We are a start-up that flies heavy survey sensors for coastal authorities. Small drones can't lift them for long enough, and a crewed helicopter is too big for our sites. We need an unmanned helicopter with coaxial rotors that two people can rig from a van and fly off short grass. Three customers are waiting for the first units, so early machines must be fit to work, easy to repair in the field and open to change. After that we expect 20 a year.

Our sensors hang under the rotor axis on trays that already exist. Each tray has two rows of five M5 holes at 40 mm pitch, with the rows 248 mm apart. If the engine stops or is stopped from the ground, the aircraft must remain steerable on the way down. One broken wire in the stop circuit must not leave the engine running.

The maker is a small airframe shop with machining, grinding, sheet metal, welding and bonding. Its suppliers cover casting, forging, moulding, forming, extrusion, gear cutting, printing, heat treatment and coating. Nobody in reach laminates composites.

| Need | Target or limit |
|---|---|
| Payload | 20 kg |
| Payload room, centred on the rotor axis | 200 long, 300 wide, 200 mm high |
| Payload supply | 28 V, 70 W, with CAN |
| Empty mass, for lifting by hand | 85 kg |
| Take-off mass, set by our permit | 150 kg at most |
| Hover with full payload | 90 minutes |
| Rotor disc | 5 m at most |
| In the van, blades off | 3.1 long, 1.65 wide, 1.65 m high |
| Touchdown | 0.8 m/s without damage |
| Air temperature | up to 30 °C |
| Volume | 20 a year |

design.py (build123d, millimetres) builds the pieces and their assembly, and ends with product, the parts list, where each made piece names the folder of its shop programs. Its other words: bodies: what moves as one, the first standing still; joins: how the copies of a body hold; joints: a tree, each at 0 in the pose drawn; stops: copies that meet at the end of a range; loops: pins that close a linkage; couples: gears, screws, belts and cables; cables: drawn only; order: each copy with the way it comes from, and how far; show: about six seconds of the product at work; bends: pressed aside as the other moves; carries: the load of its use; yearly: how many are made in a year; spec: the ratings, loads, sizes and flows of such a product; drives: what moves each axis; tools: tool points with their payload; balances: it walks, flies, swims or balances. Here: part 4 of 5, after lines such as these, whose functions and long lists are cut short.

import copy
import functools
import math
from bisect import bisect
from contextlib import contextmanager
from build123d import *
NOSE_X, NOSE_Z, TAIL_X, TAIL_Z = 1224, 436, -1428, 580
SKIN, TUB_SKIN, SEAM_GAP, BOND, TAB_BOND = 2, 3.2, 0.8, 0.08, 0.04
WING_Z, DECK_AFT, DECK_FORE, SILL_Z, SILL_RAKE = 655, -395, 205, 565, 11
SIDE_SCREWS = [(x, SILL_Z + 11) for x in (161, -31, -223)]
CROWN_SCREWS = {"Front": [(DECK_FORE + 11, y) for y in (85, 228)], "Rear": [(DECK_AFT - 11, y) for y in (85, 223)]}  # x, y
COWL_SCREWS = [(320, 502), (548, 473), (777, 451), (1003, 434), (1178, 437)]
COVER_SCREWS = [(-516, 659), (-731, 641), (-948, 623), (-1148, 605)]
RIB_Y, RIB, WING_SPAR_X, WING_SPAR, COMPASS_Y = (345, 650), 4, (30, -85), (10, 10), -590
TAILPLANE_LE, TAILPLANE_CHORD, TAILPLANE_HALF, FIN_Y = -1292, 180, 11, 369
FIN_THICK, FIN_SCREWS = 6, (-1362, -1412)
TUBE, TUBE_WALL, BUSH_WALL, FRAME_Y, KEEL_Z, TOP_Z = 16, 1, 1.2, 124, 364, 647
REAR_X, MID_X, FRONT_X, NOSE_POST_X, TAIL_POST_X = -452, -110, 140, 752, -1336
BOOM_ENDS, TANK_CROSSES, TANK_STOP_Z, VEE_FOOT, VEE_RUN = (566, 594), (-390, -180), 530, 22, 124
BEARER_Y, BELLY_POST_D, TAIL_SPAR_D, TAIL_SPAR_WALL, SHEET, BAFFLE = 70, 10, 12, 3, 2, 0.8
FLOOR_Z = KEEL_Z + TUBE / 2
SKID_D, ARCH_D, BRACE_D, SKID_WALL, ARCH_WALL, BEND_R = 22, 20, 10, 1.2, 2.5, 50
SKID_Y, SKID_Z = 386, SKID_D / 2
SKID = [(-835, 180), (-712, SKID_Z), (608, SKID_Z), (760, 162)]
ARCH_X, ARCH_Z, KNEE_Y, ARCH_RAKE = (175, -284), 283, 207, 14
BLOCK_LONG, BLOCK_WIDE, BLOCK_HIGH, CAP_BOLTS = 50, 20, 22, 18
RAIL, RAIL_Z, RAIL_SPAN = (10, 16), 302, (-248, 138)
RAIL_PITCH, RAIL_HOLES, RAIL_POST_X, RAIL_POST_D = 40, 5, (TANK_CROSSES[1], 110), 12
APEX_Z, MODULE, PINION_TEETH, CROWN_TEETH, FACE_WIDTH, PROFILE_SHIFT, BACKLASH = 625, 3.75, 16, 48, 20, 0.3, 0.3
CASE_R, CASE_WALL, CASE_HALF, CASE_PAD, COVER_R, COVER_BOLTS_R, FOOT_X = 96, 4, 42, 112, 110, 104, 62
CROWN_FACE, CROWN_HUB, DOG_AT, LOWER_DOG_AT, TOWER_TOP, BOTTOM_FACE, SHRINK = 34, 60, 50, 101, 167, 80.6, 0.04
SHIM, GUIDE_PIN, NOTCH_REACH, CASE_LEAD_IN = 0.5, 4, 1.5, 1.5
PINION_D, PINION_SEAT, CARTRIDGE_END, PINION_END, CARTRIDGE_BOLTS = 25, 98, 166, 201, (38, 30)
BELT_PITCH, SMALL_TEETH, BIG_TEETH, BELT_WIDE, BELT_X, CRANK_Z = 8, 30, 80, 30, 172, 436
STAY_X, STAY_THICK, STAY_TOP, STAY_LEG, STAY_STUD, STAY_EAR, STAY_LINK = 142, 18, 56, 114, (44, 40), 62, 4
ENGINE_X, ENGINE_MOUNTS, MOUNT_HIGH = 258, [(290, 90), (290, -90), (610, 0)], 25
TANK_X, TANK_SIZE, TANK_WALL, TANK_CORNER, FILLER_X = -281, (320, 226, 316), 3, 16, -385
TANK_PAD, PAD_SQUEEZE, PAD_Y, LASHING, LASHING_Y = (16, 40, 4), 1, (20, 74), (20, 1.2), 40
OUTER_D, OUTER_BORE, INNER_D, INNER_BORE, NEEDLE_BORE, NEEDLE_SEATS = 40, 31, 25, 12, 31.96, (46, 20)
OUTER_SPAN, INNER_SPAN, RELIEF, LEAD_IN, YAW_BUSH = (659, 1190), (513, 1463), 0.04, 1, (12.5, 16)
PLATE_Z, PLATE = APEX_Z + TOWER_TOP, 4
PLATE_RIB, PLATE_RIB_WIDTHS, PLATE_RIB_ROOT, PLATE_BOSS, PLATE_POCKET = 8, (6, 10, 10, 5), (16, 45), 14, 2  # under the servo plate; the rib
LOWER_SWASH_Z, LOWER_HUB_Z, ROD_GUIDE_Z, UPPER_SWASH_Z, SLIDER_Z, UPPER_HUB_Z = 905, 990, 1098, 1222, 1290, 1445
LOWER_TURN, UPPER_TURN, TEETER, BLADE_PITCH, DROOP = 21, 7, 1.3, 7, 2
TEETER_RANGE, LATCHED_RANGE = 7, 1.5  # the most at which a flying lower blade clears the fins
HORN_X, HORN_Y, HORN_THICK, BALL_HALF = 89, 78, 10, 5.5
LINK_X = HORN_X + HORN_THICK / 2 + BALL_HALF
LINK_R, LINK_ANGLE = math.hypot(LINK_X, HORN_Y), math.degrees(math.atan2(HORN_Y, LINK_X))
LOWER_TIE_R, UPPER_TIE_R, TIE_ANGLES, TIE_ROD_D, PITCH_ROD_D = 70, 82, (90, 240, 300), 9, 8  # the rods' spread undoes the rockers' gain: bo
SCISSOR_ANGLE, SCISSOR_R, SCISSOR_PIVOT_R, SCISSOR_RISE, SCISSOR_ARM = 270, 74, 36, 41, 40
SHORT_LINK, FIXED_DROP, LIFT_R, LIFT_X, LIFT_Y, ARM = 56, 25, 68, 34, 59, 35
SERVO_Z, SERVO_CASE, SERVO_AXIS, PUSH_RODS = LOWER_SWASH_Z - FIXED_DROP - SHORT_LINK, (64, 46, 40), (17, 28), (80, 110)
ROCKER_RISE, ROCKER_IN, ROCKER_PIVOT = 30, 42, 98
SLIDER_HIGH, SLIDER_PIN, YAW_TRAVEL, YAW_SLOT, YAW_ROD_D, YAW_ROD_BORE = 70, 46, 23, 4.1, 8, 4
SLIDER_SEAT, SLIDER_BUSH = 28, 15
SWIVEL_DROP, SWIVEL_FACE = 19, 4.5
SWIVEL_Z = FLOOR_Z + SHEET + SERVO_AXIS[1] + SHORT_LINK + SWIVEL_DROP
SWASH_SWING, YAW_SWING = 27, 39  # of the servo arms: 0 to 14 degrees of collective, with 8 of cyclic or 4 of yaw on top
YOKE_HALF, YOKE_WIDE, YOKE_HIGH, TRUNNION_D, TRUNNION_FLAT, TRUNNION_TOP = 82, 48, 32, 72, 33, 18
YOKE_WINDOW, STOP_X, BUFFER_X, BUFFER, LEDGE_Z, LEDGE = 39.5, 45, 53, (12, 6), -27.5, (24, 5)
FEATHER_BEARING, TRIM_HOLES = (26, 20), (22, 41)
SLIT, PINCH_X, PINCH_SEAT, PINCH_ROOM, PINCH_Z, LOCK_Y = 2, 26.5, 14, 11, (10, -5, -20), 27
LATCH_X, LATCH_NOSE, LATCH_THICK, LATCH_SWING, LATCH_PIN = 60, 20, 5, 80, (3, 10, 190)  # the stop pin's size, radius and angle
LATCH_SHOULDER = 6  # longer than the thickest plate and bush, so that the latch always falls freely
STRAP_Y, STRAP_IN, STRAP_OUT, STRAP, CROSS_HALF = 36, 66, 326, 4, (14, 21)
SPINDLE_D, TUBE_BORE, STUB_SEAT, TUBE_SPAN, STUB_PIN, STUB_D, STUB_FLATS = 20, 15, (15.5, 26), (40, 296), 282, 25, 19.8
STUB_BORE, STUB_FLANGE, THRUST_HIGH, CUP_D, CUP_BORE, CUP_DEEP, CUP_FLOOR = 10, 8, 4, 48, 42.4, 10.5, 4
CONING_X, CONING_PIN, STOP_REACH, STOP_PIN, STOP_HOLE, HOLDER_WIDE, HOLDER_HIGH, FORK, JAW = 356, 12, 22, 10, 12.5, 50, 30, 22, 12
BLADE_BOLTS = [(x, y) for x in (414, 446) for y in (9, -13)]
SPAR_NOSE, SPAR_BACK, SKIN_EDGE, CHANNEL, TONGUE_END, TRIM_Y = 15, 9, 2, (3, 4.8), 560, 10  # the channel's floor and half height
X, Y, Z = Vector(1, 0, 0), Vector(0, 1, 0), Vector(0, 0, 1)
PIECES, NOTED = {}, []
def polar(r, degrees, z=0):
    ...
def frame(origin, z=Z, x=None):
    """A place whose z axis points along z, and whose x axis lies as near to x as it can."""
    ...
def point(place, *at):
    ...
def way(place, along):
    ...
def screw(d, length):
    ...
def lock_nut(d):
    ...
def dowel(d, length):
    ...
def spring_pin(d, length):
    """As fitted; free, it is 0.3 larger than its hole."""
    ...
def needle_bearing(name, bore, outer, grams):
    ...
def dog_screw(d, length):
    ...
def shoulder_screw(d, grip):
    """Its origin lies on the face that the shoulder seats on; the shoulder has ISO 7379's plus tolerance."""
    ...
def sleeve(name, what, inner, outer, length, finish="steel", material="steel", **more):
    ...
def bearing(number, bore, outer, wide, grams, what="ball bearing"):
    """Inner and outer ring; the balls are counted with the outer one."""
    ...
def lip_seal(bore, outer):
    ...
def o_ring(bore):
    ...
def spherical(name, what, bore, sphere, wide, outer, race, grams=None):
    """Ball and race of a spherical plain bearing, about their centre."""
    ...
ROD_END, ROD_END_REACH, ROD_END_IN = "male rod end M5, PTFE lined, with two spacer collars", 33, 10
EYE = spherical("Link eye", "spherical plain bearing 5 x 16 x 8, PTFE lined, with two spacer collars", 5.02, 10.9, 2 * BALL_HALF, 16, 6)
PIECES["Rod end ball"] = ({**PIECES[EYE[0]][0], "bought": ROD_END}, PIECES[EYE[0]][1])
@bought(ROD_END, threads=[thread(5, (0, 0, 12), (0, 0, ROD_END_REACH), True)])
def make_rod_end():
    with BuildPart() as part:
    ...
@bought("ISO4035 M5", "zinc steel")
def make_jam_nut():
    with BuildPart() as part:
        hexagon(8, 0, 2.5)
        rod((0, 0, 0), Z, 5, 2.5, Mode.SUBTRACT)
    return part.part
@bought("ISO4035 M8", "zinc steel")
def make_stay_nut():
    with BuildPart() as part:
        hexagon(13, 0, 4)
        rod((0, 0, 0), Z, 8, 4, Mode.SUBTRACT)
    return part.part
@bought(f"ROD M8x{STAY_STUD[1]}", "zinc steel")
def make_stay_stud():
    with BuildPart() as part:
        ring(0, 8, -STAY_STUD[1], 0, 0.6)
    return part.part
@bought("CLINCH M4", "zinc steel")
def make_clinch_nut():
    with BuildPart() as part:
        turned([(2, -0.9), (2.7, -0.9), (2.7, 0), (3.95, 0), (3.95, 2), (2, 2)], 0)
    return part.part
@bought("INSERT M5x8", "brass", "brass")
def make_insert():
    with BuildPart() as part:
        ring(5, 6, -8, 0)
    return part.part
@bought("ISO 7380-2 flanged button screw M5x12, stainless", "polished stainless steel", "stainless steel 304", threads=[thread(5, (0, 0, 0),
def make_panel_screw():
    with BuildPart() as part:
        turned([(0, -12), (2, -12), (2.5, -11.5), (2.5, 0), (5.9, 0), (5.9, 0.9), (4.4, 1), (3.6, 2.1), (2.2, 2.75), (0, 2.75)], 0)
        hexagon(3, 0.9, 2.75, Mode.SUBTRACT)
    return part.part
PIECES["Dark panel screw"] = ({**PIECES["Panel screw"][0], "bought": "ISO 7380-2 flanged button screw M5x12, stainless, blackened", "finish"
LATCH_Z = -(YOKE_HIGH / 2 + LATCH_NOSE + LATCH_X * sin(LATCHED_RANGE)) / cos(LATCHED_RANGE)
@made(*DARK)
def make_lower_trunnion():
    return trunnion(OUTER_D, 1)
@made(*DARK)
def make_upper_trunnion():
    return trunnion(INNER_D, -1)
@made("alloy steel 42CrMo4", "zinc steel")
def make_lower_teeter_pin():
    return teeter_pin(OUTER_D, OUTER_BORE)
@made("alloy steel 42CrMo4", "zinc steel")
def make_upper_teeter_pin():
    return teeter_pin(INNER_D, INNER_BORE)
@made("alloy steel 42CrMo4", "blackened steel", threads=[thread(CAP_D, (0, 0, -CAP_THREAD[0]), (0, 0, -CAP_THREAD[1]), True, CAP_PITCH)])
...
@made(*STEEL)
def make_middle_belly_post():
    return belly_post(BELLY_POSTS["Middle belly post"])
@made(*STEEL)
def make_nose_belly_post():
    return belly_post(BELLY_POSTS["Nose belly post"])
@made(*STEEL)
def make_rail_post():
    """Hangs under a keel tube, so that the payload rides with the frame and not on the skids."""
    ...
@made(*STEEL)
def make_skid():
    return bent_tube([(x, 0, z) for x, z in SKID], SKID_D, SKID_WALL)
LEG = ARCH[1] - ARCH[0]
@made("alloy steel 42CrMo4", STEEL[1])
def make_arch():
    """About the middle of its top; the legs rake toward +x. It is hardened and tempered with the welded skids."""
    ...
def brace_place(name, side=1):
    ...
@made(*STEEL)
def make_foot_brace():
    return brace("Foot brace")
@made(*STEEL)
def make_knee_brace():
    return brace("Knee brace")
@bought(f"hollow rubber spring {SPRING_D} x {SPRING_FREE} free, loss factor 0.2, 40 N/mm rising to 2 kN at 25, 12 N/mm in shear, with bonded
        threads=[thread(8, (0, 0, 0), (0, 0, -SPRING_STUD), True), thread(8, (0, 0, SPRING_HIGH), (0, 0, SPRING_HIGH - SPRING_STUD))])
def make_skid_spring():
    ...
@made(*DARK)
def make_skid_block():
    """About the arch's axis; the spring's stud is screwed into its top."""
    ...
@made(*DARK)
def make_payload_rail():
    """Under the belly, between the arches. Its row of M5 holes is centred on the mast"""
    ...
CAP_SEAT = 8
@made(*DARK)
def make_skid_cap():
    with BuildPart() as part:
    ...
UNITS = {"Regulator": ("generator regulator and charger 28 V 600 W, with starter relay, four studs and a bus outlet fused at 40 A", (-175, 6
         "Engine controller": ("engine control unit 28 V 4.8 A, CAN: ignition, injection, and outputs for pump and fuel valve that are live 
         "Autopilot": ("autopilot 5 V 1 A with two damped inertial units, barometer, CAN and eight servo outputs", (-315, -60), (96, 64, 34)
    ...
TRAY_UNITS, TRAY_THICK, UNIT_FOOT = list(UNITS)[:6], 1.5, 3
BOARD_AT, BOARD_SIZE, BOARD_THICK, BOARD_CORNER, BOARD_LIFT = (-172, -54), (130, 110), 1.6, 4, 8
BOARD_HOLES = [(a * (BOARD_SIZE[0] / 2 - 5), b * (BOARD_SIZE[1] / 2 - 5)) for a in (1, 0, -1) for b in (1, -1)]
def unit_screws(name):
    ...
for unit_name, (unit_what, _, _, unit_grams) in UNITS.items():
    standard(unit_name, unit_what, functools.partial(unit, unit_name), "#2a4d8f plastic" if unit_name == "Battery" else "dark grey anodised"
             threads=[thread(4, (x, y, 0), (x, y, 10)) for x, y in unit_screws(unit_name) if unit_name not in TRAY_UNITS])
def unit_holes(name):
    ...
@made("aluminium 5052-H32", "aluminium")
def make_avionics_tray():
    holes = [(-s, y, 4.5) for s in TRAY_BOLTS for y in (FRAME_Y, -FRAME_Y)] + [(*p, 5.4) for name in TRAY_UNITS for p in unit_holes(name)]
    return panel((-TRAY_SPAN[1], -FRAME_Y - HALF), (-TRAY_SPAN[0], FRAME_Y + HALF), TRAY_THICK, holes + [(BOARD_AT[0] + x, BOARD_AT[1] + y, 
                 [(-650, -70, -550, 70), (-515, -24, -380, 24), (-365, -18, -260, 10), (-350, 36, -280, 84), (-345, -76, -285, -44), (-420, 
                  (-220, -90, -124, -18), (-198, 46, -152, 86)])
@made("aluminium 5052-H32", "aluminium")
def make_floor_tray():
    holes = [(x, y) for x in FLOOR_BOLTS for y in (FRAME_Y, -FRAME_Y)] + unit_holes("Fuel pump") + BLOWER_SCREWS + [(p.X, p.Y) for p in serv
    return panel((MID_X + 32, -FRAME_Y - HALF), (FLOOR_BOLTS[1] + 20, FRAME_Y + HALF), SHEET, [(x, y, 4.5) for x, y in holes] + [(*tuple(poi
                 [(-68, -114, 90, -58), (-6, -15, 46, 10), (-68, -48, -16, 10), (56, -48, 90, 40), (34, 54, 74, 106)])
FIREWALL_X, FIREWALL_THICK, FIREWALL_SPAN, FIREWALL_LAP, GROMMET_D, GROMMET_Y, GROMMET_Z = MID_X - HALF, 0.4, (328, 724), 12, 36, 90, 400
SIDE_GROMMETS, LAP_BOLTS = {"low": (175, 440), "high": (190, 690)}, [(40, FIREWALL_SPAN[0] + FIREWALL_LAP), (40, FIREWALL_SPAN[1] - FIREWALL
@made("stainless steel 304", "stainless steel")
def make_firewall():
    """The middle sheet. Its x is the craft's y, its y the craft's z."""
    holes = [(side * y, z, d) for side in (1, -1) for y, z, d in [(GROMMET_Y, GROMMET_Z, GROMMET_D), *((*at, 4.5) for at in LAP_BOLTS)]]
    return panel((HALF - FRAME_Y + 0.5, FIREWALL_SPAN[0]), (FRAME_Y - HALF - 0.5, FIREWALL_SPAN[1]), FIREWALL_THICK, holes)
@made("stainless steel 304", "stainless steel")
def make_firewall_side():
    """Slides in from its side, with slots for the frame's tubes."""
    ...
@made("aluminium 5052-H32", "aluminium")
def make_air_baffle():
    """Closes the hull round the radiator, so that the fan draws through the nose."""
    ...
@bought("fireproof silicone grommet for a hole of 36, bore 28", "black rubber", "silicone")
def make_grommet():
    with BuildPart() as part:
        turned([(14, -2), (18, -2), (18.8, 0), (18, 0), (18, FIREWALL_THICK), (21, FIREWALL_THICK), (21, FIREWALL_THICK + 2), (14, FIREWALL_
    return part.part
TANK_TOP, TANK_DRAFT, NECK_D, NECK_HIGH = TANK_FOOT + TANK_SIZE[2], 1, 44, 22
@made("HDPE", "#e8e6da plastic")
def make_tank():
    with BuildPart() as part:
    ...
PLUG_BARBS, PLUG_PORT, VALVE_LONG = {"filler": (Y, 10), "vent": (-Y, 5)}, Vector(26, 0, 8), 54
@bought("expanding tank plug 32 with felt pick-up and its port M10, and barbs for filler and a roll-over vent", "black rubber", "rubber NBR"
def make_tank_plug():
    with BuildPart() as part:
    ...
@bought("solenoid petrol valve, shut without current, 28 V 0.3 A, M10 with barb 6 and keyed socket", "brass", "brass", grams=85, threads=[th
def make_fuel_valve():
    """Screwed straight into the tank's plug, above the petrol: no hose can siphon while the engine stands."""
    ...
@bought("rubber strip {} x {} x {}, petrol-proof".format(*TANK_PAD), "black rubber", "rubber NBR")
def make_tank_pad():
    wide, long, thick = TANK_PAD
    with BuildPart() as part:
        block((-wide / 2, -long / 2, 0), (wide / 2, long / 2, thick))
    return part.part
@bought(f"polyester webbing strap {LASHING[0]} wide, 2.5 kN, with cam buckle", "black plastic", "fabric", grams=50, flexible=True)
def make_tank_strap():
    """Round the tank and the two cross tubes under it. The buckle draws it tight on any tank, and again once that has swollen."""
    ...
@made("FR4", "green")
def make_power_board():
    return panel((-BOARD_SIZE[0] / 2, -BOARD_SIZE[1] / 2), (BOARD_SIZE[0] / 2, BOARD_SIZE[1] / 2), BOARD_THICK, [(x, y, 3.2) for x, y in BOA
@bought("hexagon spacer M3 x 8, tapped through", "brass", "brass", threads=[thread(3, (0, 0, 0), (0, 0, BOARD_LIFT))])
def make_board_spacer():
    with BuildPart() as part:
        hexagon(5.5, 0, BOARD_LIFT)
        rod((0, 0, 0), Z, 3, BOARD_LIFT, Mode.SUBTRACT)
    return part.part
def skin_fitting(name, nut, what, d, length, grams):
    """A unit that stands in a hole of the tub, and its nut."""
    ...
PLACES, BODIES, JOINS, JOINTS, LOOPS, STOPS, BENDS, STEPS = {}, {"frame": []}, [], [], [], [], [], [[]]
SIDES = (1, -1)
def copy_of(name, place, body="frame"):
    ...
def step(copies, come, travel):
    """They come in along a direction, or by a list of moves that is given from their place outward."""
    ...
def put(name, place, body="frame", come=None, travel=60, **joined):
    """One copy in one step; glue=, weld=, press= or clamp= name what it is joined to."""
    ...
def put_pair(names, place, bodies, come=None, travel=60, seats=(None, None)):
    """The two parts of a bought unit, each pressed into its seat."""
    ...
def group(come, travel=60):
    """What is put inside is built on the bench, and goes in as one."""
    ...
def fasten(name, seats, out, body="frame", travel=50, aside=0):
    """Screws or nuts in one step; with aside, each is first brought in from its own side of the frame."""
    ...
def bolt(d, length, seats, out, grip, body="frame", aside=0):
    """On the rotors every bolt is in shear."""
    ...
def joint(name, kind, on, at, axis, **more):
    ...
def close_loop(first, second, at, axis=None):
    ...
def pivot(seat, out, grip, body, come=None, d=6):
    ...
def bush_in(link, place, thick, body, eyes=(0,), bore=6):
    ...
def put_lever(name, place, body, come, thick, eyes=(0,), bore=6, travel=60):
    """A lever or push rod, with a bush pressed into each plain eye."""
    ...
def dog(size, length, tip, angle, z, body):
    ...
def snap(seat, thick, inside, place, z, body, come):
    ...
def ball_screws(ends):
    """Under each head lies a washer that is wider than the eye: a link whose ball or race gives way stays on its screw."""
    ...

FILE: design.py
def flat_link(name, body, start, end, come):
    """A milled link. Each end is (centre, the way its screw comes from, body); a drive link's start is a hinge. Each race is pressed in with retaining compound."""
    hinged = name == "Drive link"
    with group(come, 25):
        place = frame(start[0], start[1], end[0] - start[0])
        link = put(name, place, body)
        bush_in(link, place, 6, body, [0] * hinged)
        for centre, out, on in (start, end)[hinged:]:
            put_pair(EYE, frame(centre, out), (on, body), travel=15, seats=(None, link))
    if hinged:
        pivot(start[0] - start[1] * 3.1, start[1], 6, start[2])
    ball_screws((start, end)[hinged:])
    joint(body, "hinge" if hinged else "ball", start[2], start[0], start[1] if hinged else (end[0] - start[0]).normalized())
    close_loop(body, end[2], end[0])


def rod_link(name, body, start, end, come):
    """A rod with a rod end and a jam nut at each end."""
    along = (end[0] - start[0]).normalized()
    with group(come, 40):
        put(name, frame(start[0] + along * (ROD_END_REACH - ROD_END_IN), along), body)
        for (centre, out, on), inward in ((start, along), (end, -along)):
            place = frame(centre, inward, out)
            put("Jam nut", place * Pos(0, 0, ROD_END_REACH - ROD_END_IN - 2.5), body, -inward, 10)
            step([copy_of("Rod end", place, body), copy_of("Rod end ball", frame(centre, out), on)], -inward, 20)
    ball_screws((start, end))
    joint(body, "ball", start[2], start[0], along)
    close_loop(body, end[2], end[0])


def weld_in(name, place, come=None, weld=()):
    """A frame tube, with its bushes welded in first."""
    if name not in BUSHES:
        return put(name, place, come=come, weld=weld)
    with group(way(place, Z) if come is None else come):
        tube = put(name, place, weld=weld)
        for x, size in BUSHES[name]:
            put(f"Bush {size}", place * Pos(x, 0, 0), travel=20, weld=tube)
    return tube


def build_frame():
    def cross(name, x, z, on):
        return weld_in(name, frame((x, 0, z), Z, Y), weld=on)
    keels = [weld_in("Keel tube", Pos(0, FRAME_Y, KEEL_Z))]
    stations = [*((x, "Cross tube") for x in (REAR_X, *TANK_CROSSES, MID_X, FRONT_X, NOSE_POST_X)), *((x, "Engine cross") for x in sorted({x for x, _ in ENGINE_MOUNTS}))]
    crosses = {x: cross(name, x, KEEL_Z, keels[0]) for x, name in stations}
    keels.append(weld_in("Keel tube", Pos(0, -FRAME_Y, KEEL_Z), come=-Y, weld=crosses.values()))
    weld_in("Servo bearer", Pos(0, BEARER_FEET[0].Y, KEEL_Z), weld=[crosses[MID_X], crosses[FRONT_X]])
    tops, lower_booms, tail_posts, firewall_posts = [], [], [], []
    for side, keel in zip(SIDES, keels):
        y = side * FRAME_Y
        names = ("Post", "Firewall post", "Post" if side > 0 else "Stay post", "Radiator post")
        posts = [weld_in(name, frame((x, y, 0), X, Z), come=Z, weld=keel) for name, x in zip(names, (REAR_X, MID_X, FRONT_X, NOSE_POST_X))]
        put("Gusset", frame((FRONT_X, 0, 0), X * side, Y * side), come=X, weld=[crosses[FRONT_X], posts[2]])
        tops.append(weld_in("Top tube", Pos(0, y, TOP_Z), weld=posts))
        for turn in (0, 180):
            head = Pos(ARCH_X[1], y, TOP_Z - HALF) * Rot(0, 0, turn) * Pos(VEE_FOOT + VEE_RUN, 0, 0)
            put("Tank brace", head * Rot(0, VEE_LEAN - 90, 0) * Rot(180, 0, 0), come=Y * side, weld=[keel, tops[-1]])
        for k, name in enumerate(("Gearbox brace", "Engine brace"), 1):
            weld_in(name, strut_place(name, y), come=Y * side, weld=posts[k:k + 2])
        booms = [weld_in(name, strut_place(name, y), come=Y * side, weld=posts[0]) for name in ("Lower boom", "Upper boom")]
        tail_posts.append(weld_in("Tail post", frame((TAIL_POST_X, y, 0), X, Z), come=-X, weld=booms))
        lower_booms.append(booms[0])
        firewall_posts.append(posts[1])
        for x in RAIL_POST_X:
            put("Rail post", Pos(x, y, KEEL_Z - HALF), come=-Z, weld=keel)
    for x in (REAR_X, NOSE_POST_X):
        cross("Cross tube", x, TOP_Z, tops)
    cross("Cross tube", MID_X, TANK_STOP_Z, firewall_posts)
    weld_in("Antenna cross", strut_place("Lower boom") * Pos(-PUCK_AT, 0, 0) * Rot(0, 0, 90), weld=lower_booms)
    put("Tail spar", frame((TAIL_POST_X, 0, TAIL_Z), Y), travel=520, weld=tail_posts)
    for name, x in BELLY_POSTS.items():
        for side in SIDES:
            put(name, Pos(x, side * BEARER_Y, KEEL_Z - HALF), come=-Z, weld=crosses[x])
    for place in SKID_CLAMPS:
        with group(-Z):
            put("Skid block", place)
            put("Skid spring", Pos(point(place, 0, BLOCK_HIGH)), travel=15)
        fasten(screw(8, 25), [point(place, 0, FLOOR_Z - ARCH_Z)], Z, travel=27)


SKID_CLAMPS = [frame((x, side * FRAME_Y, ARCH_Z), -Y, X) for x in ARCH_X for side in SIDES]
TRAY = strut_place("Lower boom") * Pos(0, 0, HALF)
FLOOR = Pos(0, 0, FLOOR_Z)


def unit_place(name):
    under = {"Fuel pump": FLOOR * Pos(0, 0, SHEET), "Satellite receiver": TRAY * Pos(-PUCK_AT, 0, 0)}.get(name, TRAY * Pos(0, 0, TRAY_THICK))
    return under * Pos(*UNITS[name][1])


def fit_servo(name, arm_turn, near, far):
    """near and far: grip and length of the screws in the row beside the output, and in the other."""
    place = SERVOS[name]
    step([copy_of("Servo case", place), copy_of("Servo arm", place * Rot(0, 0, arm_turn), f"{name} servo")], Z, 60)
    for row, (grip, length) in enumerate((near, far)):
        fasten(screw(4, length), [foot - Z * grip for foot in servo_feet(name)[row::2]], -Z, travel=length + 3)
    joint(f"{name} servo", "hinge", "frame", place.position, Y * (-1 if name == "rear" else 1), range=[side * (YAW_SWING if name == "yaw" else SWASH_SWING) for side in (-1, 1)])


def lap_bolts(y, z):
    bolt(4, 8, [(FIREWALL_X - 2 * FIREWALL_THICK, side * y, z) for side in SIDES], -X, 2 * FIREWALL_THICK)


def fit_trays():
    put("Floor tray", FLOOR, come=Y, travel=280)
    bolt(4, 25, [(x, side * FRAME_Y, KEEL_Z - HALF) for x in FLOOR_BOLTS for side in SIDES], -Z, TUBE + SHEET)
    put("Gearbox blower", FLOOR, come=-Z)
    fasten(screw(4, 10), [point(FLOOR, x, y, SHEET) for x, y in BLOWER_SCREWS], Z, travel=12)
    with group([way(TRAY, Z) * 3, Y * 280]):
        tray = put("Avionics tray", TRAY)
        for x, y in (p for name in TRAY_UNITS for p in unit_holes(name)):
            put("Clinch nut", TRAY * frame((x, y, 0), -Z), travel=10, press=tray)
    bolt(4, 25, [point(TRAY, -s, side * FRAME_Y, TRAY_THICK) for s in TRAY_BOLTS for side in SIDES], way(TRAY, Z), TUBE + TRAY_THICK)
    for side in SIDES:
        wall = frame((FIREWALL_X - (side > 0) * FIREWALL_THICK, 0, 0), X * side, Y * side)
        with group(Y * side, 150):
            sheet = put("Firewall side", wall)
            for at in SIDE_GROMMETS.values():
                put("Grommet", wall * Pos(*at), travel=6, snap=sheet)
    bolt(4, 25, [(FIREWALL_X - FIREWALL_THICK, side * FRAME_Y, z) for z in FIREWALL_BOLTS for side in SIDES], -X, TUBE + FIREWALL_THICK)
    wall = frame((FIREWALL_X - 2 * FIREWALL_THICK, 0, 0), X, Y)
    sheet = put("Firewall", wall, come=Z, travel=450)
    lap_bolts(*LAP_BOLTS[0])
    for y in (GROMMET_Y, -GROMMET_Y):
        put("Grommet", wall * Pos(y, GROMMET_Z), travel=6, snap=sheet)
    for name in UNITS:
        place = unit_place(name)
        seat, length = {"Fuel pump": (-SHEET, 10), "Satellite receiver": (-TUBE, 25)}.get(name, (UNIT_FOOT, 8))
        put(name, place, travel=100)
        fasten(screw(4, length), [point(place, x, y, seat) for x, y in unit_screws(name)], way(place, Z * math.copysign(1, seat)), travel=length + 2)
    for x, y in BOARD_HOLES:
        put("Board spacer", BOARD * Pos(x, y, -BOARD_LIFT), travel=20)
    fasten(screw(3, 5), [point(BOARD, x, y, -BOARD_LIFT - TRAY_THICK) for x, y in BOARD_HOLES], way(BOARD, -Z), travel=10)
    put("Power board", BOARD)
    fasten(screw(3, 5), [point(BOARD, x, y, BOARD_THICK) for x, y in BOARD_HOLES], way(BOARD, Z), travel=10)
    fit_servo("yaw", 0, (SHEET + TUBE, 25), (SHEET, 10))


BOARD = TRAY * Pos(*BOARD_AT, TRAY_THICK + BOARD_LIFT)


def fit_engine():
    for x, y in ENGINE_MOUNTS:
        put("Engine mount", Pos(x, y, FLOOR_Z))
    fasten(screw(6, 25), [(x, y, KEEL_Z - HALF) for x, y in ENGINE_MOUNTS], -Z)
    face = frame((CLUTCH_X, 0, CRANK_Z), X, Y)
    back, stay = PULLEY_BACK - CLUTCH_X, frame((STAY_X, 0, CRANK_Z), X, Z)
    with group(Z, 300):
        step([copy_of("Engine", Location()), copy_of("Crankshaft", face, "crankshaft")], Z, 0)
        put("Clutch", face, "crankshaft", -X, press="Crankshaft-1")  # it sits on the crankshaft's taper
        fasten(screw(10, 30), [point(face, 0, 0, -4)], -X, "crankshaft")
        put("Small pulley", face * Pos(0, 0, back), "crankshaft", -X)
        spindle = put("Pulley spindle", face * Pos(0, 0, back), "crankshaft", -X)
        fasten(screw(6, 45), [point(face, p + Z * (back - SPINDLE_FLANGE)) for p in CLUTCH_BOLTS], -X, "crankshaft")
        with group(-X, 30):
            eye = put("Belt stay", stay)
            put_pair(bearing(6004, 20, 42, 12, 69), stay * Pos(0, 0, STAY_BEARING), ("crankshaft", "frame"), -X, seats=(spindle, eye))
            snap(42, 1.5, True, stay, STAY_BEARING - 1.6, "frame", -X)
        snap(20, 1.2, False, stay, STAY_BEARING - 1.3, "crankshaft", -X)
        put("Stay stud", Pos(STAY_X + STAY_THICK / 2, 0, CRANK_Z + sum(STAY_STUD)))
        for z in (CRANK_Z + STAY_TOP, APEX_Z - STAY_LEG - 8, APEX_Z - STAY_LEG - 4):
            put("Stay nut", Pos(STAY_X + STAY_THICK / 2, 0, z))
    fasten(screw(6, 20), [(x, y, FOOT_Z + 12) for x, y in ENGINE_MOUNTS], Z, travel=25)
    link = frame((STAY_X + EAR_THICK, 0, CRANK_Z), X, -Y)
    put("Stay link", link, come=[X * 3, -Y * 100])
    fasten(screw(5, 10), [point(link, STAY_EAR, 0, STAY_LINK)], X, travel=12)
    bolt(5, 30, [point(link, FRAME_Y, 0, STAY_LINK)], X, STAY_LINK + TUBE)
    silencer = put("Silencer", Location(), come=Y, travel=80)
    fasten(screw(6, 16), [(x, 86, z) for x, z in EXHAUST_BOLTS], Y, travel=18)
    put("Tail pipe", Location(), come=[-Y * 22, Z * 400], clamp=silencer)
    put("Air baffle", frame((RADIATOR_X - BAFFLE, 0, 0), X, Y))
    put("Radiator", Location(), come=X, travel=80)
    fasten(screw(5, 25), [(NOSE_POST_X - HALF, side * FRAME_Y, z) for z in RADIATOR_BOLTS for side in SIDES], -X, travel=27, aside=150)
    joint("crankshaft", "hinge", "frame", face.position, X)


def fit_gearbox():
    apex = Vector(0, 0, APEX_Z)
    up, down, forward = frame(apex), frame(apex, -Z), frame(apex, X, -Z)
    flipped = Rot(180, 0, 0)

    def seal_cover(place):
        put("Cover shim", place * Pos(0, 0, CASE_HALF), come=way(place, -Z), travel=10)
        put(o_ring(189), place * Pos(0, 0, CASE_HALF - SPIGOT / 2), come=way(place, -Z), travel=10)

    def guide_pin(shaft, d, z, body):
        put(dowel(GUIDE_PIN, 6), frame((4 - d / 2, 0, z), -X), body, travel=10, press=shaft)

    def close_cover(place):
        fasten(screw(5, 16), [point(place, p + Z * (CASE_HALF + COVER_FLANGE)) for p in COVER_BOLTS], way(place, Z), travel=18)
    with group(Z, 260):
        bottom = put("Bottom cover", down)
        seal_cover(down)
        put(plug("Drain plug", "magnetic drain plug M10 with seal", 10, 10, 14, 6, "zinc steel", "steel", 12), down * Pos(polar(PORT_R, DRAIN_ANGLE, PORT_FACE)))
        put(plug("Oil probe", "oil temperature sensor M10, Pt1000, with seal and keyed socket", 10, 10, 14, 24, "brass", "brass", 22), down * Pos(polar(PORT_R, PROBE_ANGLE, PORT_FACE)))
        thrust = put_pair(bearing(3205, 25, 52, 20.6, 180, "double-row angular contact bearing"), down * Pos(0, 0, CROWN_HUB), ("upper rotor", "frame"), seats=(None, bottom))
        with group(-Z):
            cap = put("Seal cap", down)
            put(lip_seal(32, 45), down * Pos(0, 0, CAP_FACE - 2) * flipped, press=cap)
        fasten(screw(5, 20), [point(down, polar(32, 45 + 90 * k, CAP_FACE)) for k in range(4)], -Z)
        with group(Z, 100):
            shaft = put("Inner shaft", Rot(0, 0, SLIDER_TURN), "upper rotor")
            guide_pin(shaft, INNER_D, APEX_Z - LOWER_NOTCH, "upper rotor")
            put("Lower crown", down, "upper rotor", travel=90, press=shaft)
            for angle in CROWN_DOGS:
                dog(8, 12, INNER_D / 2 - 4, angle, APEX_Z - DOG_AT, "upper rotor")
        JOINS.append([thrust[0], shaft, "press"])
        put("Lift collar", down, "upper rotor", glue=shaft)
        put("Yaw bush", Pos(0, 0, INNER_SPAN[0]), "upper rotor", -Z, 25, press=shaft)
        for angle in CROWN_DOGS:
            dog(8, 12, INNER_D / 2 - 4, angle, APEX_Z - LOWER_DOG_AT, "upper rotor")
        put("Gear case", up, travel=900)
        close_cover(down)
        with group(X, 70):
            cartridge = put("Cartridge", forward)
            put("Cartridge shim", forward * Pos(0, 0, CASE_PAD), come=-X, travel=20)
            put(o_ring(69), forward * Pos(0, 0, CASE_PAD - 6), come=-X, travel=12)
            rings = bearing(6005, 25, 47, 12, 80)
            inner = put_pair(rings, forward * Pos(0, 0, PINION_SEAT), ("pinion", "frame"), -X, seats=(None, cartridge))[0]
            pinion = put("Pinion", forward, "pinion", -X, 120, press=inner)
            put("Pinion spacer", forward * Pos(0, 0, PINION_SEAT + 12), "pinion", travel=100)
            put_pair(rings, forward * Pos(0, 0, OUTER_BEARING), ("pinion", "frame"), seats=(pinion, cartridge))
            put("Seal sleeve", forward * Pos(0, 0, OUTER_BEARING + 12), "pinion", press=pinion)
            put(lip_seal(30, 47), forward * Pos(0, 0, CARTRIDGE_END - 0.5) * flipped, come=X, press=cartridge)
        fasten(screw(6, 20), [(CARTRIDGE_FLANGE, y, APEX_Z + z) for y, z in CARTRIDGE_HOLES], X)
        put("Stay collar", forward * Pos(0, 0, STAY_X), travel=70)
        fasten(dog_screw(6, 10), [(STAY_X + STAY_THICK / 2, 0, APEX_Z + 39)], Z, travel=14)
        put("Key", forward * Pos(0, 0, sum(KEY_SPAN) / 2), "pinion", -Z, 15)
        with group(X, 45):
            pulley = put("Big pulley", forward * Pos(0, 0, BELT_X - 1.5), "pinion")
            put("Freewheel", forward * Pos(0, 0, BELT_X), "pinion", press=pulley)
            put("Hub key", forward * Pos(0, 0, BELT_X), "pinion", travel=35, glue=pulley)
        put("End washer", forward * Pos(0, 0, BELT_X + BELT_WIDE), "pinion")
        put(sleeve("Lock washer", "wedge-locking washer pair M8", 8.7, 13.5, 2.5, "zinc steel"), forward * Pos(0, 0, BELT_X + BELT_WIDE + 4), "pinion")
        fasten(screw(8, 20), [point(forward, 0, 0, BELT_X + BELT_WIDE + 6.5)], X, "pinion")
        with group(Z, 830):
            shaft = put("Outer shaft", Location(), "lower rotor")
            needles = needle_bearing("Needle bearing", INNER_D, 32, 35)
            put(needles, Pos(0, 0, OUTER_SPAN[0] + NEEDLE_SEATS[0] - 20), "lower rotor", -Z, press=shaft)
            put(needles, Pos(0, 0, OUTER_SPAN[1] - NEEDLE_SEATS[1]), "lower rotor", press=shaft)
            guide_pin(shaft, OUTER_D, APEX_Z + UPPER_NOTCH, "lower rotor")
            put("Upper crown", up, "lower rotor", -Z, press=shaft)
            for angle in CROWN_DOGS:
                dog(8, 12, OUTER_D / 2 - 4, angle, APEX_Z + DOG_AT, "lower rotor")
            lift = put_pair(bearing(6008, 40, 68, 15, 190), up * Pos(0, 0, CROWN_HUB), ("lower rotor", "frame"), travel=520, seats=(shaft, None))
            with group(Z, 550):
                top = put("Top cover", up, press=lift[1])  # warmed, so that it drops over the bearing
                seal_cover(up)
                put(lip_seal(40, 55), up * Pos(0, 0, 84) * flipped, press=top)
            put_pair(bearing(61908, 40, 62, 12, 115), up * Pos(0, 0, TOWER_TOP - 12), ("lower rotor", "frame"), travel=420, seats=(shaft, top))
            put("Mast collar", Pos(0, 0, PLATE_Z), "lower rotor", travel=420)
            for angle in (90, 270):
                dog(6, 10, OUTER_D / 2 - 3, angle, MAST_COLLAR_DOG, "lower rotor")
        close_cover(up)
        put(plug("Breather", "oil filler plug M10 with breather", 10, 10, 14, 16, "brass", "brass", 15), up * Pos(0, -PORT_R, PORT_FACE))
    bolt(8, 40, [(x, y, APEX_Z + CASE_HALF) for x, y in FEET], Z, CASE_HALF - FOOT_LEVEL + TUBE, aside=120)
    for (x, z), name in ((SENSOR_AT, plug("Speed sensor", "Hall gear-tooth sensor M8, 5 V 10 mA", 8, 19.5, 13, 20, "stainless steel", "stainless steel 304", 20)),
                         (GLASS_AT, plug("Sight glass", "oil sight glass M10", 10, 10, 14, 6, "brass", "brass", 12))):
        put(name, frame((x, -SIDE_PAD - 1, APEX_Z + z), -Y))
    STEPS[-1].append({"put": [copy_of("Belt", forward * Pos(0, 0, BELT_X - 0.5))], "in_place": "wound"})  # an endless belt, slipped on while the stay is swung aside
    joint("lower rotor", "hinge", "frame", apex, Z)
    joint("upper rotor", "hinge", "frame", apex, -Z)
    joint("pinion", "hinge", "frame", apex, X)


def fit_tank():
    """It lies on rubber all round; a cross tube behind the firewall backs the two pads that stop it forward."""
    put("Rubber pad", frame((REAR_X + HALF, 0, TOP_Z), -X), come=X, glue="Cross tube-7")
    for side in SIDES:
        put("Tank pad", frame((FIREWALL_X - 2 * FIREWALL_THICK, side * PAD_Y[1], TANK_STOP_Z), -X, Z), glue="Firewall-1")
        for k, x in enumerate(TANK_CROSSES, 2):
            put("Tank pad", Pos(x, side * PAD_Y[0], FLOOR_Z), glue=f"Cross tube-{k}")
    for k, side in enumerate(SIDES, 1):
        for x in (TANK_X - 100, TANK_X + 120):
            put("Rubber pad", frame((x, side * (FRAME_Y - HALF), TOP_Z), Y * side), come=Y * -side, glue=f"Top tube-{k}")
    with group(Z, 330):
        tank = put("Tank", Location())
        put("Tank plug", PLUG, travel=310, press=tank)
        put("Fuel valve", VALVE, travel=15)
    lap_bolts(*LAP_BOLTS[1])
    for side in SIDES:
        strap = copy_of("Tank strap", Pos(0, side * LASHING_Y, 0))
        STEPS[-1].append({"put": [strap], "in_place": "tied"})
        JOINS.append([strap, tank, "tie"])


PLUG = Pos(FILLER_X, 0, TANK_TOP + NECK_HIGH)
VALVE = PLUG * frame(PLUG_PORT, X, Y)


def fit_tab(name, place, skin):
    with group(way(place, -Z), 20):
        tab = put(name, place, glue=skin)
        put("Insert", place * Pos(0, 0, -2.8), travel=12, press=tab)


COMPASS = Pos(WING_SPAR_X[0], COMPASS_Y, WING_Z + WING_SPAR[1])


def fit_wings():
    with group(Z, 850):
        deck = put("Wing deck", Location())
        for name, stations in DECK_TABS.items():
            for place in (on_crown(*at, side) for at in stations for side in SIDES):
                fit_tab(name, place, deck)
        for side, lamp in zip(SIDES, LAMP_PLACES):
            with group(-Z, 100):
                spars = [put("Wing spar", frame((x, side * FRAME_Y, WING_Z), Z, X * side)) for x in WING_SPAR_X]
                for name, y in zip(("Inner rib", "Outer rib"), RIB_Y):
                    put(name, frame((0, side * y, WING_Z), -Y, X), come=Y * side, travel=RIB_Y[1] - y + 20, glue=[*spars, deck])
                if side * COMPASS_Y > 0:
                    put("Compass", COMPASS, glue=spars[0])
            put("Lamp", lamp, travel=20, glue=deck)
    fasten(screw(5, 25), [(x, side * FRAME_Y, TOP_Z - HALF) for x in WING_SPAR_X for side in SIDES], -Z, travel=27, aside=150)


def fit_servos():
    through_rib, through_plate = (PLATE + PLATE_RIB, 20), (PLATE, 12)
    with group(Z, 700):
        put("Servo plate", Pos(0, 0, PLATE_Z))
        for name, turn, near in (("port", 90, through_rib), ("starboard", 90, through_rib), ("rear", 180, through_plate)):
            fit_servo(name, turn, near, through_plate)
        for side in SIDES:
            put("Crank post", frame((CRANK_X, side * POST_Y, SERVO_Z), Y, -X), come=Z)
            fasten(screw(4, 20), [(CRANK_X + a * POST_SCREWS, side * POST_Y, PLATE_Z - PLATE_RIB) for a in SIDES], -Z)
    fasten(screw(5, 12), [p + Z * (PLATE_Z + PLATE) for p in TOWER_SCREWS], Z, travel=15)
    for name, side, push_rod, long in (("port", 1, "Long push rod", PUSH_RODS[1]), ("starboard", -1, "Short push rod", PUSH_RODS[0])):
        out, crank, link = Y * side, f"{name} crank", f"{name} push rod"
        at = Vector(CRANK_X, side * CRANK_FACE, SERVO_Z)
        put_lever("Bellcrank", frame(at - out * 4, Y, -X), crank, out, 8, bore=10)
        pivot(at - out * 8.1, out, 8, "frame", d=10)
        put_lever(push_rod, frame(at + Z * ARM + out * 3.1, Y, X), link, out, 6, (0, long))
        pivot(at + Z * ARM, out, 6, crank)
        pivot(at + Z * ARM + X * long, out, 6, f"{name} servo")
        joint(crank, "hinge", "frame", at, Y)
        joint(link, "hinge", f"{name} servo", at + Z * ARM + X * long + out * 3.1, Y)
        close_loop(link, crank, at + Z * ARM + out * 3.1, Y)


def fit_scissors(name, collar, ring_body):
    """Arm and link that turn a swash ring with the outer shaft; collar is the place of the collar that bears them."""
    hinge, ball = Vector(SCISSOR_PIVOT_R, 0, 0), Vector(SCISSOR_R, 0, -SCISSOR_RISE)
    span = ball - hinge
    lift = math.atan2(span.Z, span.X) + math.acos((SCISSOR_ARM ** 2 + span.length ** 2 - SHORT_LINK ** 2) / (2 * SCISSOR_ARM * span.length))
    elbow, out = hinge + Vector(math.cos(lift), 0, math.sin(lift)) * SCISSOR_ARM, way(collar, Y)
    put_lever("Scissor arm", collar * frame(hinge + Y * 7.1, Y, elbow - hinge), f"{name} scissor arm", [out * 2, way(collar, X) * 90], 8)
    pivot(point(collar, hinge + Y * 3), out, 8, "lower rotor")
    joint(f"{name} scissor arm", "hinge", "lower rotor", point(collar, hinge + Y * 7.1), out)
    flat_link("Drive link", f"{name} scissor link", (point(collar, elbow), -out, f"{name} scissor arm"), (point(collar, ball), -out, ring_body), way(collar, X))


def fit_collar(z, up):
    place = frame((0, 0, z), Z * up, polar(1, LOWER_TURN + SCISSOR_ANGLE))
    put("Scissor collar", place, "lower rotor", Z, INNER_SPAN[1] + 20 - z)
    dog(6, 10, OUTER_D / 2 - 3, LOWER_TURN + SCISSOR_ANGLE + 180, z, "lower rotor")
    return place


def swash_joints(name, z, rotor):
    joint(f"{name} collective", "slide", rotor, (0, 0, z), Z)
    joint(f"{name} inner ring", "ball", f"{name} collective", (0, 0, z), Z)
    joint(f"{name} outer ring", "hinge", f"{name} inner ring", (0, 0, z), Z)


LOWER_SWASH, UPPER_SWASH = Pos(0, 0, LOWER_SWASH_Z) * Rot(0, 0, LOWER_TURN), Pos(0, 0, UPPER_SWASH_Z) * Rot(0, 0, SLIDER_TURN)

def fit_lower_swashplate():
    fixed, inner, outer = Pos(0, 0, LOWER_SWASH_Z - FIXED_DROP), "lower inner ring", "lower outer ring"
    with group(Z, 620):
        hub = put("Lower inner ring", LOWER_SWASH, inner)
        put_pair(spherical("Swash bearing 40", "spherical plain bearing GE 40, 40 x 62 x 28, with a PTFE-lined bore", 40.06, 53, 28, 62, 22, 320), LOWER_SWASH, ("lower collective", inner), seats=(None, hub))
        snap(62, 1.5, True, LOWER_SWASH, 11, inner, Z)
        with group(-Z, 30):
            seat = put("Lower outer ring", fixed, outer)
            put_pair(bearing(61814, 70, 90, 10, 140), fixed * Pos(0, 0, -5), (inner, outer), -Z, seats=(hub, seat))
            snap(90, 1.5, True, fixed, -6.6, outer, -Z)
        snap(70, 1.5, False, fixed, -6.6, inner, -Z)
    swash_joints("lower", LOWER_SWASH_Z, "lower rotor")
    for name, side in (("port", 1), ("starboard", -1)):
        foot = Vector(LIFT_X, side * LIFT_Y, SERVO_Z)
        flat_link("Ball link", f"{name} lift link", (foot, Y * side, f"{name} crank"), (foot + Z * SHORT_LINK, Y * side, outer), Y * side)
    foot = Vector(-LIFT_R, 0, SERVO_Z)
    flat_link("Drive link", "rear lift link", (foot, Y, "rear servo"), (foot + Z * SHORT_LINK, Y, outer), Y)


def fit_upper_swashplate():
    inner, outer, turning = "upper inner ring", "upper outer ring", Pos(0, 0, UPPER_SWASH_Z) * Rot(0, 0, LOWER_TURN)
    with group(Z, 280):
        hub = put("Upper inner ring", UPPER_SWASH, inner)
        put_pair(spherical("Swash bearing 25", "spherical plain bearing GE 25, 25 x 42 x 20, with a PTFE-lined bore", 25.05, 35.5, 20, 42, 16, 115), UPPER_SWASH, ("upper collective", inner), -Z, seats=(None, hub))
        snap(42, 1.5, True, UPPER_SWASH, -9.6, inner, -Z)
        with group(-Z, 30):
            seat = put("Upper outer ring", turning, outer)
            put_pair(bearing(61810, 50, 65, 7, 52), turning * Pos(0, 0, -3.5), (inner, outer), -Z, seats=(hub, seat))
            snap(65, 1.5, True, turning, -5.1, outer, -Z)
        snap(50, 1.5, False, UPPER_SWASH, -5.1, inner, -Z)
        for k in (1, 2):
            arm = UPPER_SWASH * Rot(0, 0, 180 * (k - 1)) * Pos(ROCKER_PIVOT, 0, ROCKER_RISE)
            put_lever("Rocker", arm * frame(Y * (BALL_HALF + 4), -Y, X), f"rocker {k}", Z, 8, bore=8, travel=20)
            pivot(point(arm, Y * ROCKER_FACE), way(arm, -Y), 8, inner, d=8)
    swash_joints("upper", UPPER_SWASH_Z, "upper rotor")
    for k in (1, 2):
        arm = UPPER_SWASH * Rot(0, 0, 180 * (k - 1))
        joint(f"rocker {k}", "hinge", inner, point(arm, ROCKER_PIVOT, BALL_HALF + 4, ROCKER_RISE), way(arm, Y))


def fit_tie_rods():
    for k, angle in enumerate(TIE_ANGLES, 1):
        out = polar(1, LOWER_TURN + angle)
        rod_link("Tie rod" if k > 1 else "Balance rod", f"tie rod {k}", (out * LOWER_TIE_R + Z * LOWER_SWASH_Z, out, "lower inner ring"), (out * UPPER_TIE_R + Z * UPPER_SWASH_Z, out, "upper outer ring"), out)


def fit_yaw():
    slider, swivel = Pos(0, 0, SLIDER_Z) * Rot(0, 0, SLIDER_TURN), Pos(0, 0, SWIVEL_Z)
    with group(Z, 200):
        body = put("Yaw slider", slider, "yaw slider")
        bush = sleeve("Slider bush", f"PTFE-lined wrapped steel bush {INNER_D} x {SLIDER_SEAT} x {SLIDER_BUSH}", INNER_D + 0.05, SLIDER_SEAT + 0.05, SLIDER_BUSH, "bronze", grams=14)
        for z, come in ((0, -Z), (SLIDER_HIGH - SLIDER_BUSH, Z)):
            put(bush, slider * Pos(0, 0, z), "yaw slider", come, SLIDER_BUSH + 5, press=body)
        put("Link guide", slider * Pos(0, 0, SLIDER_HIGH), "yaw slider")
        fasten(screw(4, 16), [point(slider, side * 18.5, 0, SLIDER_HIGH + 8) for side in SIDES], Z, "yaw slider")
    yaw_rod = put("Yaw rod", Pos(0, 0, SWIVEL_Z + 3) * Rot(0, 0, SLIDER_TURN), "yaw slider", travel=1000)
    put(dowel(4, 45), slider * frame((0, -22.5, SLIDER_PIN), Y), "yaw slider", press=[body, yaw_rod])
    with group([-Z * 20, X * 60, Y * 250]):
        seat = put("Yaw swivel", swivel, "yaw swivel")
        put_pair(bearing(635, 5, 19, 6, 9), swivel * Pos(0, 0, -3), ("yaw slider", "yaw swivel"), travel=15, seats=(None, seat))
        snap(19, 1.2, True, swivel, 3, "yaw swivel", Z)
    fasten(screw(5, 16), [point(swivel, 0, 0, -3)], -Z, "yaw slider", 20)
    top = Vector(0, -SWIVEL_FACE, SWIVEL_Z - SWIVEL_DROP)
    foot, aside = top - Z * SHORT_LINK, [Y * 32, Z * 32, X * 60, Y * 250]
    put_lever("Yaw push rod", frame(foot + Y * 3.1, Y, Z), "yaw push rod", aside, 6, (0, SHORT_LINK))
    pivot(foot, Y, 6, "yaw servo", aside)
    pivot(top, Y, 6, "yaw swivel", aside)
    joint("yaw slider", "slide", "upper rotor", slider.position, Z)
    joint("yaw swivel", "hinge", "yaw slider", swivel.position, Z)
    joint("yaw push rod", "hinge", "yaw servo", foot + Y * 3.1, Y)
    close_loop("yaw push rod", "yaw swivel", top + Y * 3.1, Y)
    for k, name in ((1, "Ball link"), (2, "Drive link")):
        arm = UPPER_SWASH * Rot(0, 0, 180 * (k - 1))
        low, out = point(arm, ROCKER_IN, 0, ROCKER_RISE), way(arm, -Y)
        flat_link(name, f"yaw link {k}", (low + Z * SHORT_LINK, out, "yaw slider"), (low, out, f"rocker {k}"), out)


# Each rotor: its hand, hub height, turn and teeter, and the length of its pitch rods
ROTORS = {"lower": (1, LOWER_HUB_Z, LOWER_TURN, TEETER, LOWER_HUB_Z - LOWER_SWASH_Z), "upper": (-1, UPPER_HUB_Z, UPPER_TURN, -TEETER, UPPER_HUB_Z - UPPER_SWASH_Z - ROCKER_RISE)}


def rotor_arm(name, k):
    """The arm's place, the horn's, and the foot of the pitch rod. The teeter turns the horn a little, as the rod keeps its length."""
    hand, z, turn, teeter, length = ROTORS[name]
    arm = Pos(0, 0, z) * Rot(0, 0, turn) * Rot(0, teeter, 0) * Rot(0, 0, 180 * (k - 1))
    foot, feather = polar(LINK_R, turn + hand * LINK_ANGLE + 180 * (k - 1), z - length), 0
    for _ in range(12):
        feather -= hand * math.degrees(((point(arm * Rot(feather, 0, 0), LINK_X, hand * HORN_Y) - foot).length - length) / HORN_Y)
    return arm, arm * Rot(feather, 0, 0), foot


def fit_latch(body, rotor, arm, hand, middle):
    """On the trailing side of its arm, away from the horn."""
    (pin, radius, angle), out = LATCH_PIN, way(arm, Y * -hand)
    place = arm * frame((LATCH_X, -hand * ((LEDGE[0] + LATCH_SHOULDER) / 2 + 0.1), LATCH_Z), -Y, X)
    stop = put(spring_pin(pin, 14), frame(point(place, polar(radius, angle)) + out * (LATCH_SHOULDER / 2 - 14), out), rotor, travel=16, press=middle)
    put_lever("Teeter latch", place, body, out, LATCH_THICK, travel=20)
    pivot(place.position - out * (LATCH_SHOULDER / 2 + 0.1), out, LATCH_SHOULDER, rotor)
    joint(body, "hinge", rotor, place.position, way(place, Z), range=[0, LATCH_SWING], holds_by="load")
    STOPS.extend({"joint": body, "at": at, "between": [BODIES[body][0], stop]} for at in (0, LATCH_SWING))


LATCHES_OPEN = {f"{name} teeter latch {k}": LATCH_SWING for name in ROTORS for k in (1, 2)}  # the rotors are geared together, so all four fly out at once


def fit_hub(name):
    """The trunnion is clamped first, with the teeter pins tried in the shaft's holes. The latches hold a slow hub level; the buffers cushion the last of a fast one's travel."""
    hand, z, turn, teeter, _ = ROTORS[name]
    shaft, hub, rotor = Pos(0, 0, z) * Rot(0, 0, turn), f"{name} teeter", f"{name} rotor"
    yoke_place = shaft * Rot(0, teeter, 0)
    joint(hub, "hinge", rotor, shaft.position, way(shaft, Y), range=[-TEETER_RANGE - teeter, TEETER_RANGE - teeter], holds_by="load", after=LATCHES_OPEN)
    with group(Z, INNER_SPAN[1] + 70 - z):
        middle = put(f"{name.capitalize()} trunnion", shaft, rotor, clamp="Outer shaft-1" if name == "lower" else "Inner shaft-1")
        buffers = [put("Teeter buffer", shaft * Pos(side * BUFFER_X, 0, LEDGE_Z), rotor, travel=10, glue=middle) for side in SIDES]
        for k in (1, 2):
            fit_latch(f"{name} teeter latch {k}", rotor, shaft * Rot(0, 0, 180 * (k - 1)), hand, middle)
    fasten(screw(6, 30), [point(shaft, PINCH_X, PINCH_SEAT, level) for level in PINCH_Z], way(shaft, Y), rotor)
    with group(Z, INNER_SPAN[1] + 40 - z):
        yoke = put("Yoke", yoke_place, hub)
        for side in SIDES:
            put(flanged_bush(12, 14, 20, 11), yoke_place * frame(Y * side * (TRUNNION_FLAT + 1.1), Y * -side), hub, travel=20, press=yoke)
        for k in (1, 2):
            arm, horn, _ = rotor_arm(name, k)
            tube, pitch, out = horn * Rot(hand * BLADE_PITCH, 0, 0), f"{name} pitch {k}", way(arm, X)
            joint(pitch, "hinge", hub, point(arm, YOKE_HALF, 0), out * hand)
            needles = needle_bearing("Feathering bearing", SPINDLE_D, FEATHER_BEARING[0], 27)
            put(needles, arm * frame(X * YOKE_WINDOW, X), hub, -out, 25, press=yoke)
            put(needles, arm * frame(X * (YOKE_HALF - FEATHER_BEARING[1]), X), hub, press=yoke)
            put(sleeve("Horn washer", "PTFE-lined thrust washer 20 x 30 x 1.5", SPINDLE_D + 0.3, 30, 1.5, "bronze", "phosphor bronze"), arm * frame(X * YOKE_HALF, X), hub, travel=10)
            with group(out, 60):
                spindle = put("Pitch tube", tube, pitch)
                for part_name, place, x, come, pin in (("Pitch horn", horn * frame(X * HORN_X, X * hand, Y * hand), HORN_X, -out, 32), ("Blade stub", tube * frame(X * TUBE_SPAN[1], X, Z), STUB_PIN, out, 20)):
                    fitted = put(part_name, place, pitch, come)
                    put(spring_pin(5, pin), tube * frame((x, hand * pin / 2, 0), Y * -hand), pitch, travel=pin + 10, press=[spindle, fitted])
                put(o_ring(39), tube * frame(X * (TUBE_SPAN[1] + STUB_SEAL), X), pitch, travel=100)
            washers = [sleeve(f"Thrust bearing {part}", "needle thrust bearing AXK 2542 with washers, 25 x 42 x 4", bore, 42, THRUST_HIGH / 2, grams=12) for part, bore in (("cage", STUB_D), ("washer", STUB_D + 0.2))]
            step([copy_of(washer, arm * frame(X * (TUBE_SPAN[1] + STUB_FLANGE + THRUST_HIGH / 2 * i), X), body) for i, (washer, body) in enumerate(zip(washers, (pitch, hub)))], out, 90)
            with group(out, 100):
                cross = put("Cross block", arm * Pos(STRAP_OUT, 0, 0), hub)
                put(flanged_bush(STUB_D, STUB_D + 3, 35, 25), arm * frame(X * (STRAP_OUT + CROSS_HALF[0]), X), hub, press=cross)
                cup = arm * frame(X * (STRAP_OUT - CROSS_HALF[0]), -X, Z)
                put("Thrust cup", cup, hub, travel=10, glue=cross)
                put(o_ring(STUB_D), cup * Pos(0, 0, CUP_FLOOR - 1.25), hub, travel=20)
                put("Grease nipple", cup * frame((CUP_D / 2, 0, NIPPLE_Z), X), hub, travel=6)
            for side in SIDES:
                put("Tension strap", arm * Pos(STRAP_IN, side * STRAP_Y, -STRAP / 2), hub, out, 300)
            bolt(8, 30, [point(arm, x, side * STRAP_Y, STRAP / 2) for x in (STRAP_IN, STRAP_OUT) for side in SIDES], way(arm, Z), (YOKE_HIGH + STRAP) / 2, hub)
    BENDS.extend([buffer, yoke] for buffer in buffers)
    STOPS.extend({"joint": hub, "at": side * TEETER_RANGE - teeter, "between": [yoke, middle]} for side in SIDES)
    for side in SIDES:
        pin = put(f"{name.capitalize()} teeter pin", shaft * frame(Y * side * TRUNNION_FLAT, Y * side, Z), rotor, travel=45)
        put(spring_pin(5, 32), shaft * Pos(0, side * LOCK_Y, TRUNNION_TOP - 32), rotor, travel=40, press=[middle, pin])


def fit_pitch_rods(name):
    for k in (1, 2):
        arm, horn, foot = rotor_arm(name, k)
        radial = Vector(foot.X, foot.Y).normalized()
        start = (foot, radial, "lower inner ring") if name == "lower" else (foot, radial.cross(Z), f"rocker {k}")
        rod_link(f"{name.capitalize()} pitch rod", f"{name} pitch rod {k}", start, (point(horn, LINK_X, ROTORS[name][0] * HORN_Y), way(arm, X), f"{name} pitch {k}"), radial)


def fit_blades(name):
    hand = ROTORS[name][0]
    for k in (1, 2):
        holder, body = rotor_arm(name, k)[1] * Rot(hand * BLADE_PITCH, 0, 0) * Pos(CONING_X, 0, 0) * Rot(0, DROOP, 0), f"{name} blade {k}"
        fork, pitch, out, up = holder * Rot(0 if hand > 0 else 180, 0, 0), f"{name} pitch {k}", way(holder, X), way(holder, Z)
        blade, ahead, stub = fork * Pos(-CONING_X, 0, 0), way(fork, Y), next(label for label in BODIES[pitch] if label.startswith("Blade stub"))
        with group(way(holder * Rot(0, -DROOP, 0), X), 55):
            cheeks = put("Blade holder", fork, body)
            for side in SIDES:
                bush = flanged_bush(CONING_PIN, CONING_PIN + 2, 20, (HOLDER_WIDE - FORK) / 2, "Flanged bush 12x15")
                put(bush, fork * frame(Y * side * FORK / 2, Y * -side), body, travel=16, press=cheeks)
        hinge, stop = point(fork, 0, -HOLDER_WIDE / 2 - 0.2), point(fork, STOP_REACH, -HOLDER_WIDE / 2 - 0.1)
        put("Coning pin", frame(hinge, ahead), pitch, travel=70)
        fasten(lock_nut(10), [hinge], -ahead, pitch, 20)
        stop_pin = put(shoulder_screw(STOP_PIN, HOLDER_WIDE), frame(stop, ahead), body, travel=70)
        fasten(lock_nut(8), [stop], -ahead, body, 20)
        with group(out, 90):
            spar = put("Blade spar", blade, body)
            rib = put("Blade rib", blade, body, -ahead, 30, glue=spar)
            top = put("Blade skin", blade, body, travel=20, glue=[spar, rib])
            core = put("Blade core", blade, body, way(blade, -Z), 20, glue=top)
            strip = put("Edge strip", blade, body, way(blade, -Z), 20, glue=top)
            put("Blade counter skin", blade * Rot(180, 0, 0), body, travel=20, glue=[spar, rib, core, strip, top])
            fasten(dog_screw(6, 16), [point(blade, BLADE_END, TRIM_Y)], out, body, 20)
            put("Blade tip", blade * Pos(BLADE_END, 0, 0), body, out, 20, glue=spar)
        bolt(6, 35, [point(blade, x, y, hand * JAW) for x, y in BLADE_BOLTS], up, 2 * JAW, body)
        joint(body, "hinge", pitch, holder.position, way(holder, -Y), range=[0, round(CONING_RANGE, 1)], holds_by="load")
        STOPS.extend({"joint": body, "at": at, "between": [stop_pin, stub]} for at in JOINTS[-1]["range"])


def mirrored(place):
    return frame(*(Vector(v.X, -v.Y, v.Z) for v in (place.position, way(place, Z), way(place, X))))


def panel_screws(stations, on=on_side, name="Panel screw", paint=0.02):
    for at in stations:
        for side in SIDES:
            put(name, on(*at, side) * Pos(0, 0, paint), travel=15)


def up_leg(side):
    return Vector(LEG.X, side * LEG.Y, LEG.Z).normalized()

def fit_shell():
    with group(-Z, 420):
        tub = put("Tub", Location())
        for name, stations in TABS.items():
            for place, hand in ((on_side(*at, side), hand) for at in stations for side, hand in zip(SIDES, ("Port", "Starboard"))):
                fit_tab(name if name in PIECES else f"{hand} {name.lower()}", place, tub)
        for name, nut, what, place, *sizes in FITTINGS:
            skin_fitting(name, nut, what, *sizes)
            put(name, place * Pos(0, 0, 0.02), travel=55)
            put(nut, place * Pos(0, 0, -TUB_SKIN - 0.08), come=way(place, -Z), travel=55)
    fasten("Panel screw", [on_belly(x, y).position - Z * 0.15 for x, y in BELLY_SCREWS], -Z, travel=15)
    for k, (side, hand) in enumerate(zip(SIDES, ("Port", "Starboard")), 1):
        put(f"{hand} wing skin", Location(), come=Vector(0, side * 0.4, -1), glue=["Wing deck-1", f"Inner rib-{k}", f"Outer rib-{k}"])
        put(f"{hand} side panel", Location(), come=[Y * side * 20, Vector(0, side * 100, -100)])
        put("Payload rail", Pos(0, side * FRAME_Y, RAIL_Z), come=-Z)
        fasten(screw(5, 30), [(x, side * FRAME_Y, RAIL_Z - RAIL[1] / 2) for x in RAIL_POST_X], -Z, travel=32)
    panel_screws(SIDE_SCREWS, name="Dark panel screw", paint=0.18)
    with group(-Z, 100):
        skids = [put("Skid", Pos(0, SKID_Y, 0)), put("Skid", Pos(0, -SKID_Y, 0))]
        arches = []
        for x, turn in zip(ARCH_X, (0, 180)):
            place = Pos(x, 0, ARCH_Z) * Rot(0, 0, turn)
            arches.append(put("Arch", place, weld=skids))
            for side in SIDES:
                put("Foot brace", place * brace_place("Foot brace", side), come=way(place, up_leg(side) - X), weld=[arches[-1], skids[(side < 0) == (turn == 0)]])
                put("Knee brace", place * brace_place("Knee brace", side), come=way(place, -up_leg(side) - Y * side), weld=arches[-1])
        for skid, side in zip(skids, SIDES):
            for end, inner in (SKID[:2], SKID[:-3:-1]):
                a, b = (Vector(x, side * SKID_Y, z) for x, z in (end, inner))
                put(tube_plug(SKID_D, SKID_D - 2 * SKID_WALL), frame(a, a - b), travel=15, press=skid)
    for k, place in enumerate(SKID_CLAMPS):
        put("Skid cap", place, come=[Y * math.copysign(25, place.position.Y), -Z * 11, X * (60 if k > 1 else -60)], clamp=arches[k // 2])
        fasten(screw(5, 20), [point(place, a * CAP_BOLTS, -CAP_SEAT) for a in SIDES], -Z, travel=22)
    put("Tail cover", Location(), travel=200)
    panel_screws(COVER_SCREWS)
    panel_screws(CROWN_SCREWS["Rear"], on_crown)
    for side in SIDES:
        with group(Y * side, 230):
            half = put("Tailplane", frame((0, 0, TAIL_Z), Z * side), glue="Tail spar-1")
            for x in FIN_SCREWS:
                put("Insert", frame((x, side * (FIN_Y - FIN_THICK / 2), TAIL_Z), Y * side), travel=12, press=half)
        put("Fin", frame((0, side * FIN_Y, 0), -Y, X), come=Y * side)
        fasten("Panel screw", [(x, side * (FIN_Y + FIN_THICK / 2), TAIL_Z) for x in FIN_SCREWS], Y * side, travel=15)
    with group(Vector(1, 0, 0.05), 700):
        halves = [put("Port cowl", Location())]
        halves.append(put("Starboard cowl", Location(), come=-Y, glue=halves[0]))
        for name in ("side", "top"):
            for hand, half, place in zip(("Port", "Starboard"), halves, (vent(name)[0], mirrored(vent(name)[0]))):
                put(f"{hand} {name} mesh", place, come=way(place, -Z), travel=20, glue=half)
        put("Nose mesh", vent("nose")[0], come=way(vent("nose")[0], -Z), travel=20, glue=halves)
    panel_screws(COWL_SCREWS)
    panel_screws(CROWN_SCREWS["Front"], on_crown)


build_frame()
fit_trays()
fit_engine()
fit_gearbox()
fit_tank()
fit_wings()
fit_servos()
fit_lower_swashplate()
lower_collar = fit_collar(SCISSOR_COLLARS[0], 1)
fit_scissors("lower", lower_collar, "lower inner ring")
fit_hub("lower")
fit_pitch_rods("lower")
put("Rod guide", Pos(0, 0, ROD_GUIDE_Z) * Rot(0, 0, LOWER_TURN), "lower rotor", travel=390)
dog(6, 16, OUTER_D / 2 - 3, LOWER_TURN + 180, ROD_GUIDE_Z + 6, "lower rotor")
upper_collar = fit_collar(SCISSOR_COLLARS[1], -1)
fit_upper_swashplate()
fit_scissors("upper", upper_collar, "upper outer ring")
fit_tie_rods()
fit_yaw()
fit_hub("upper")
fit_pitch_rods("upper")
put("Mast cap", Pos(0, 0, INNER_SPAN[1]), "upper rotor", travel=20)
fit_shell()
fit_blades("lower")
fit_blades("upper")


def shape(name):
    return PIECES[name][1]()
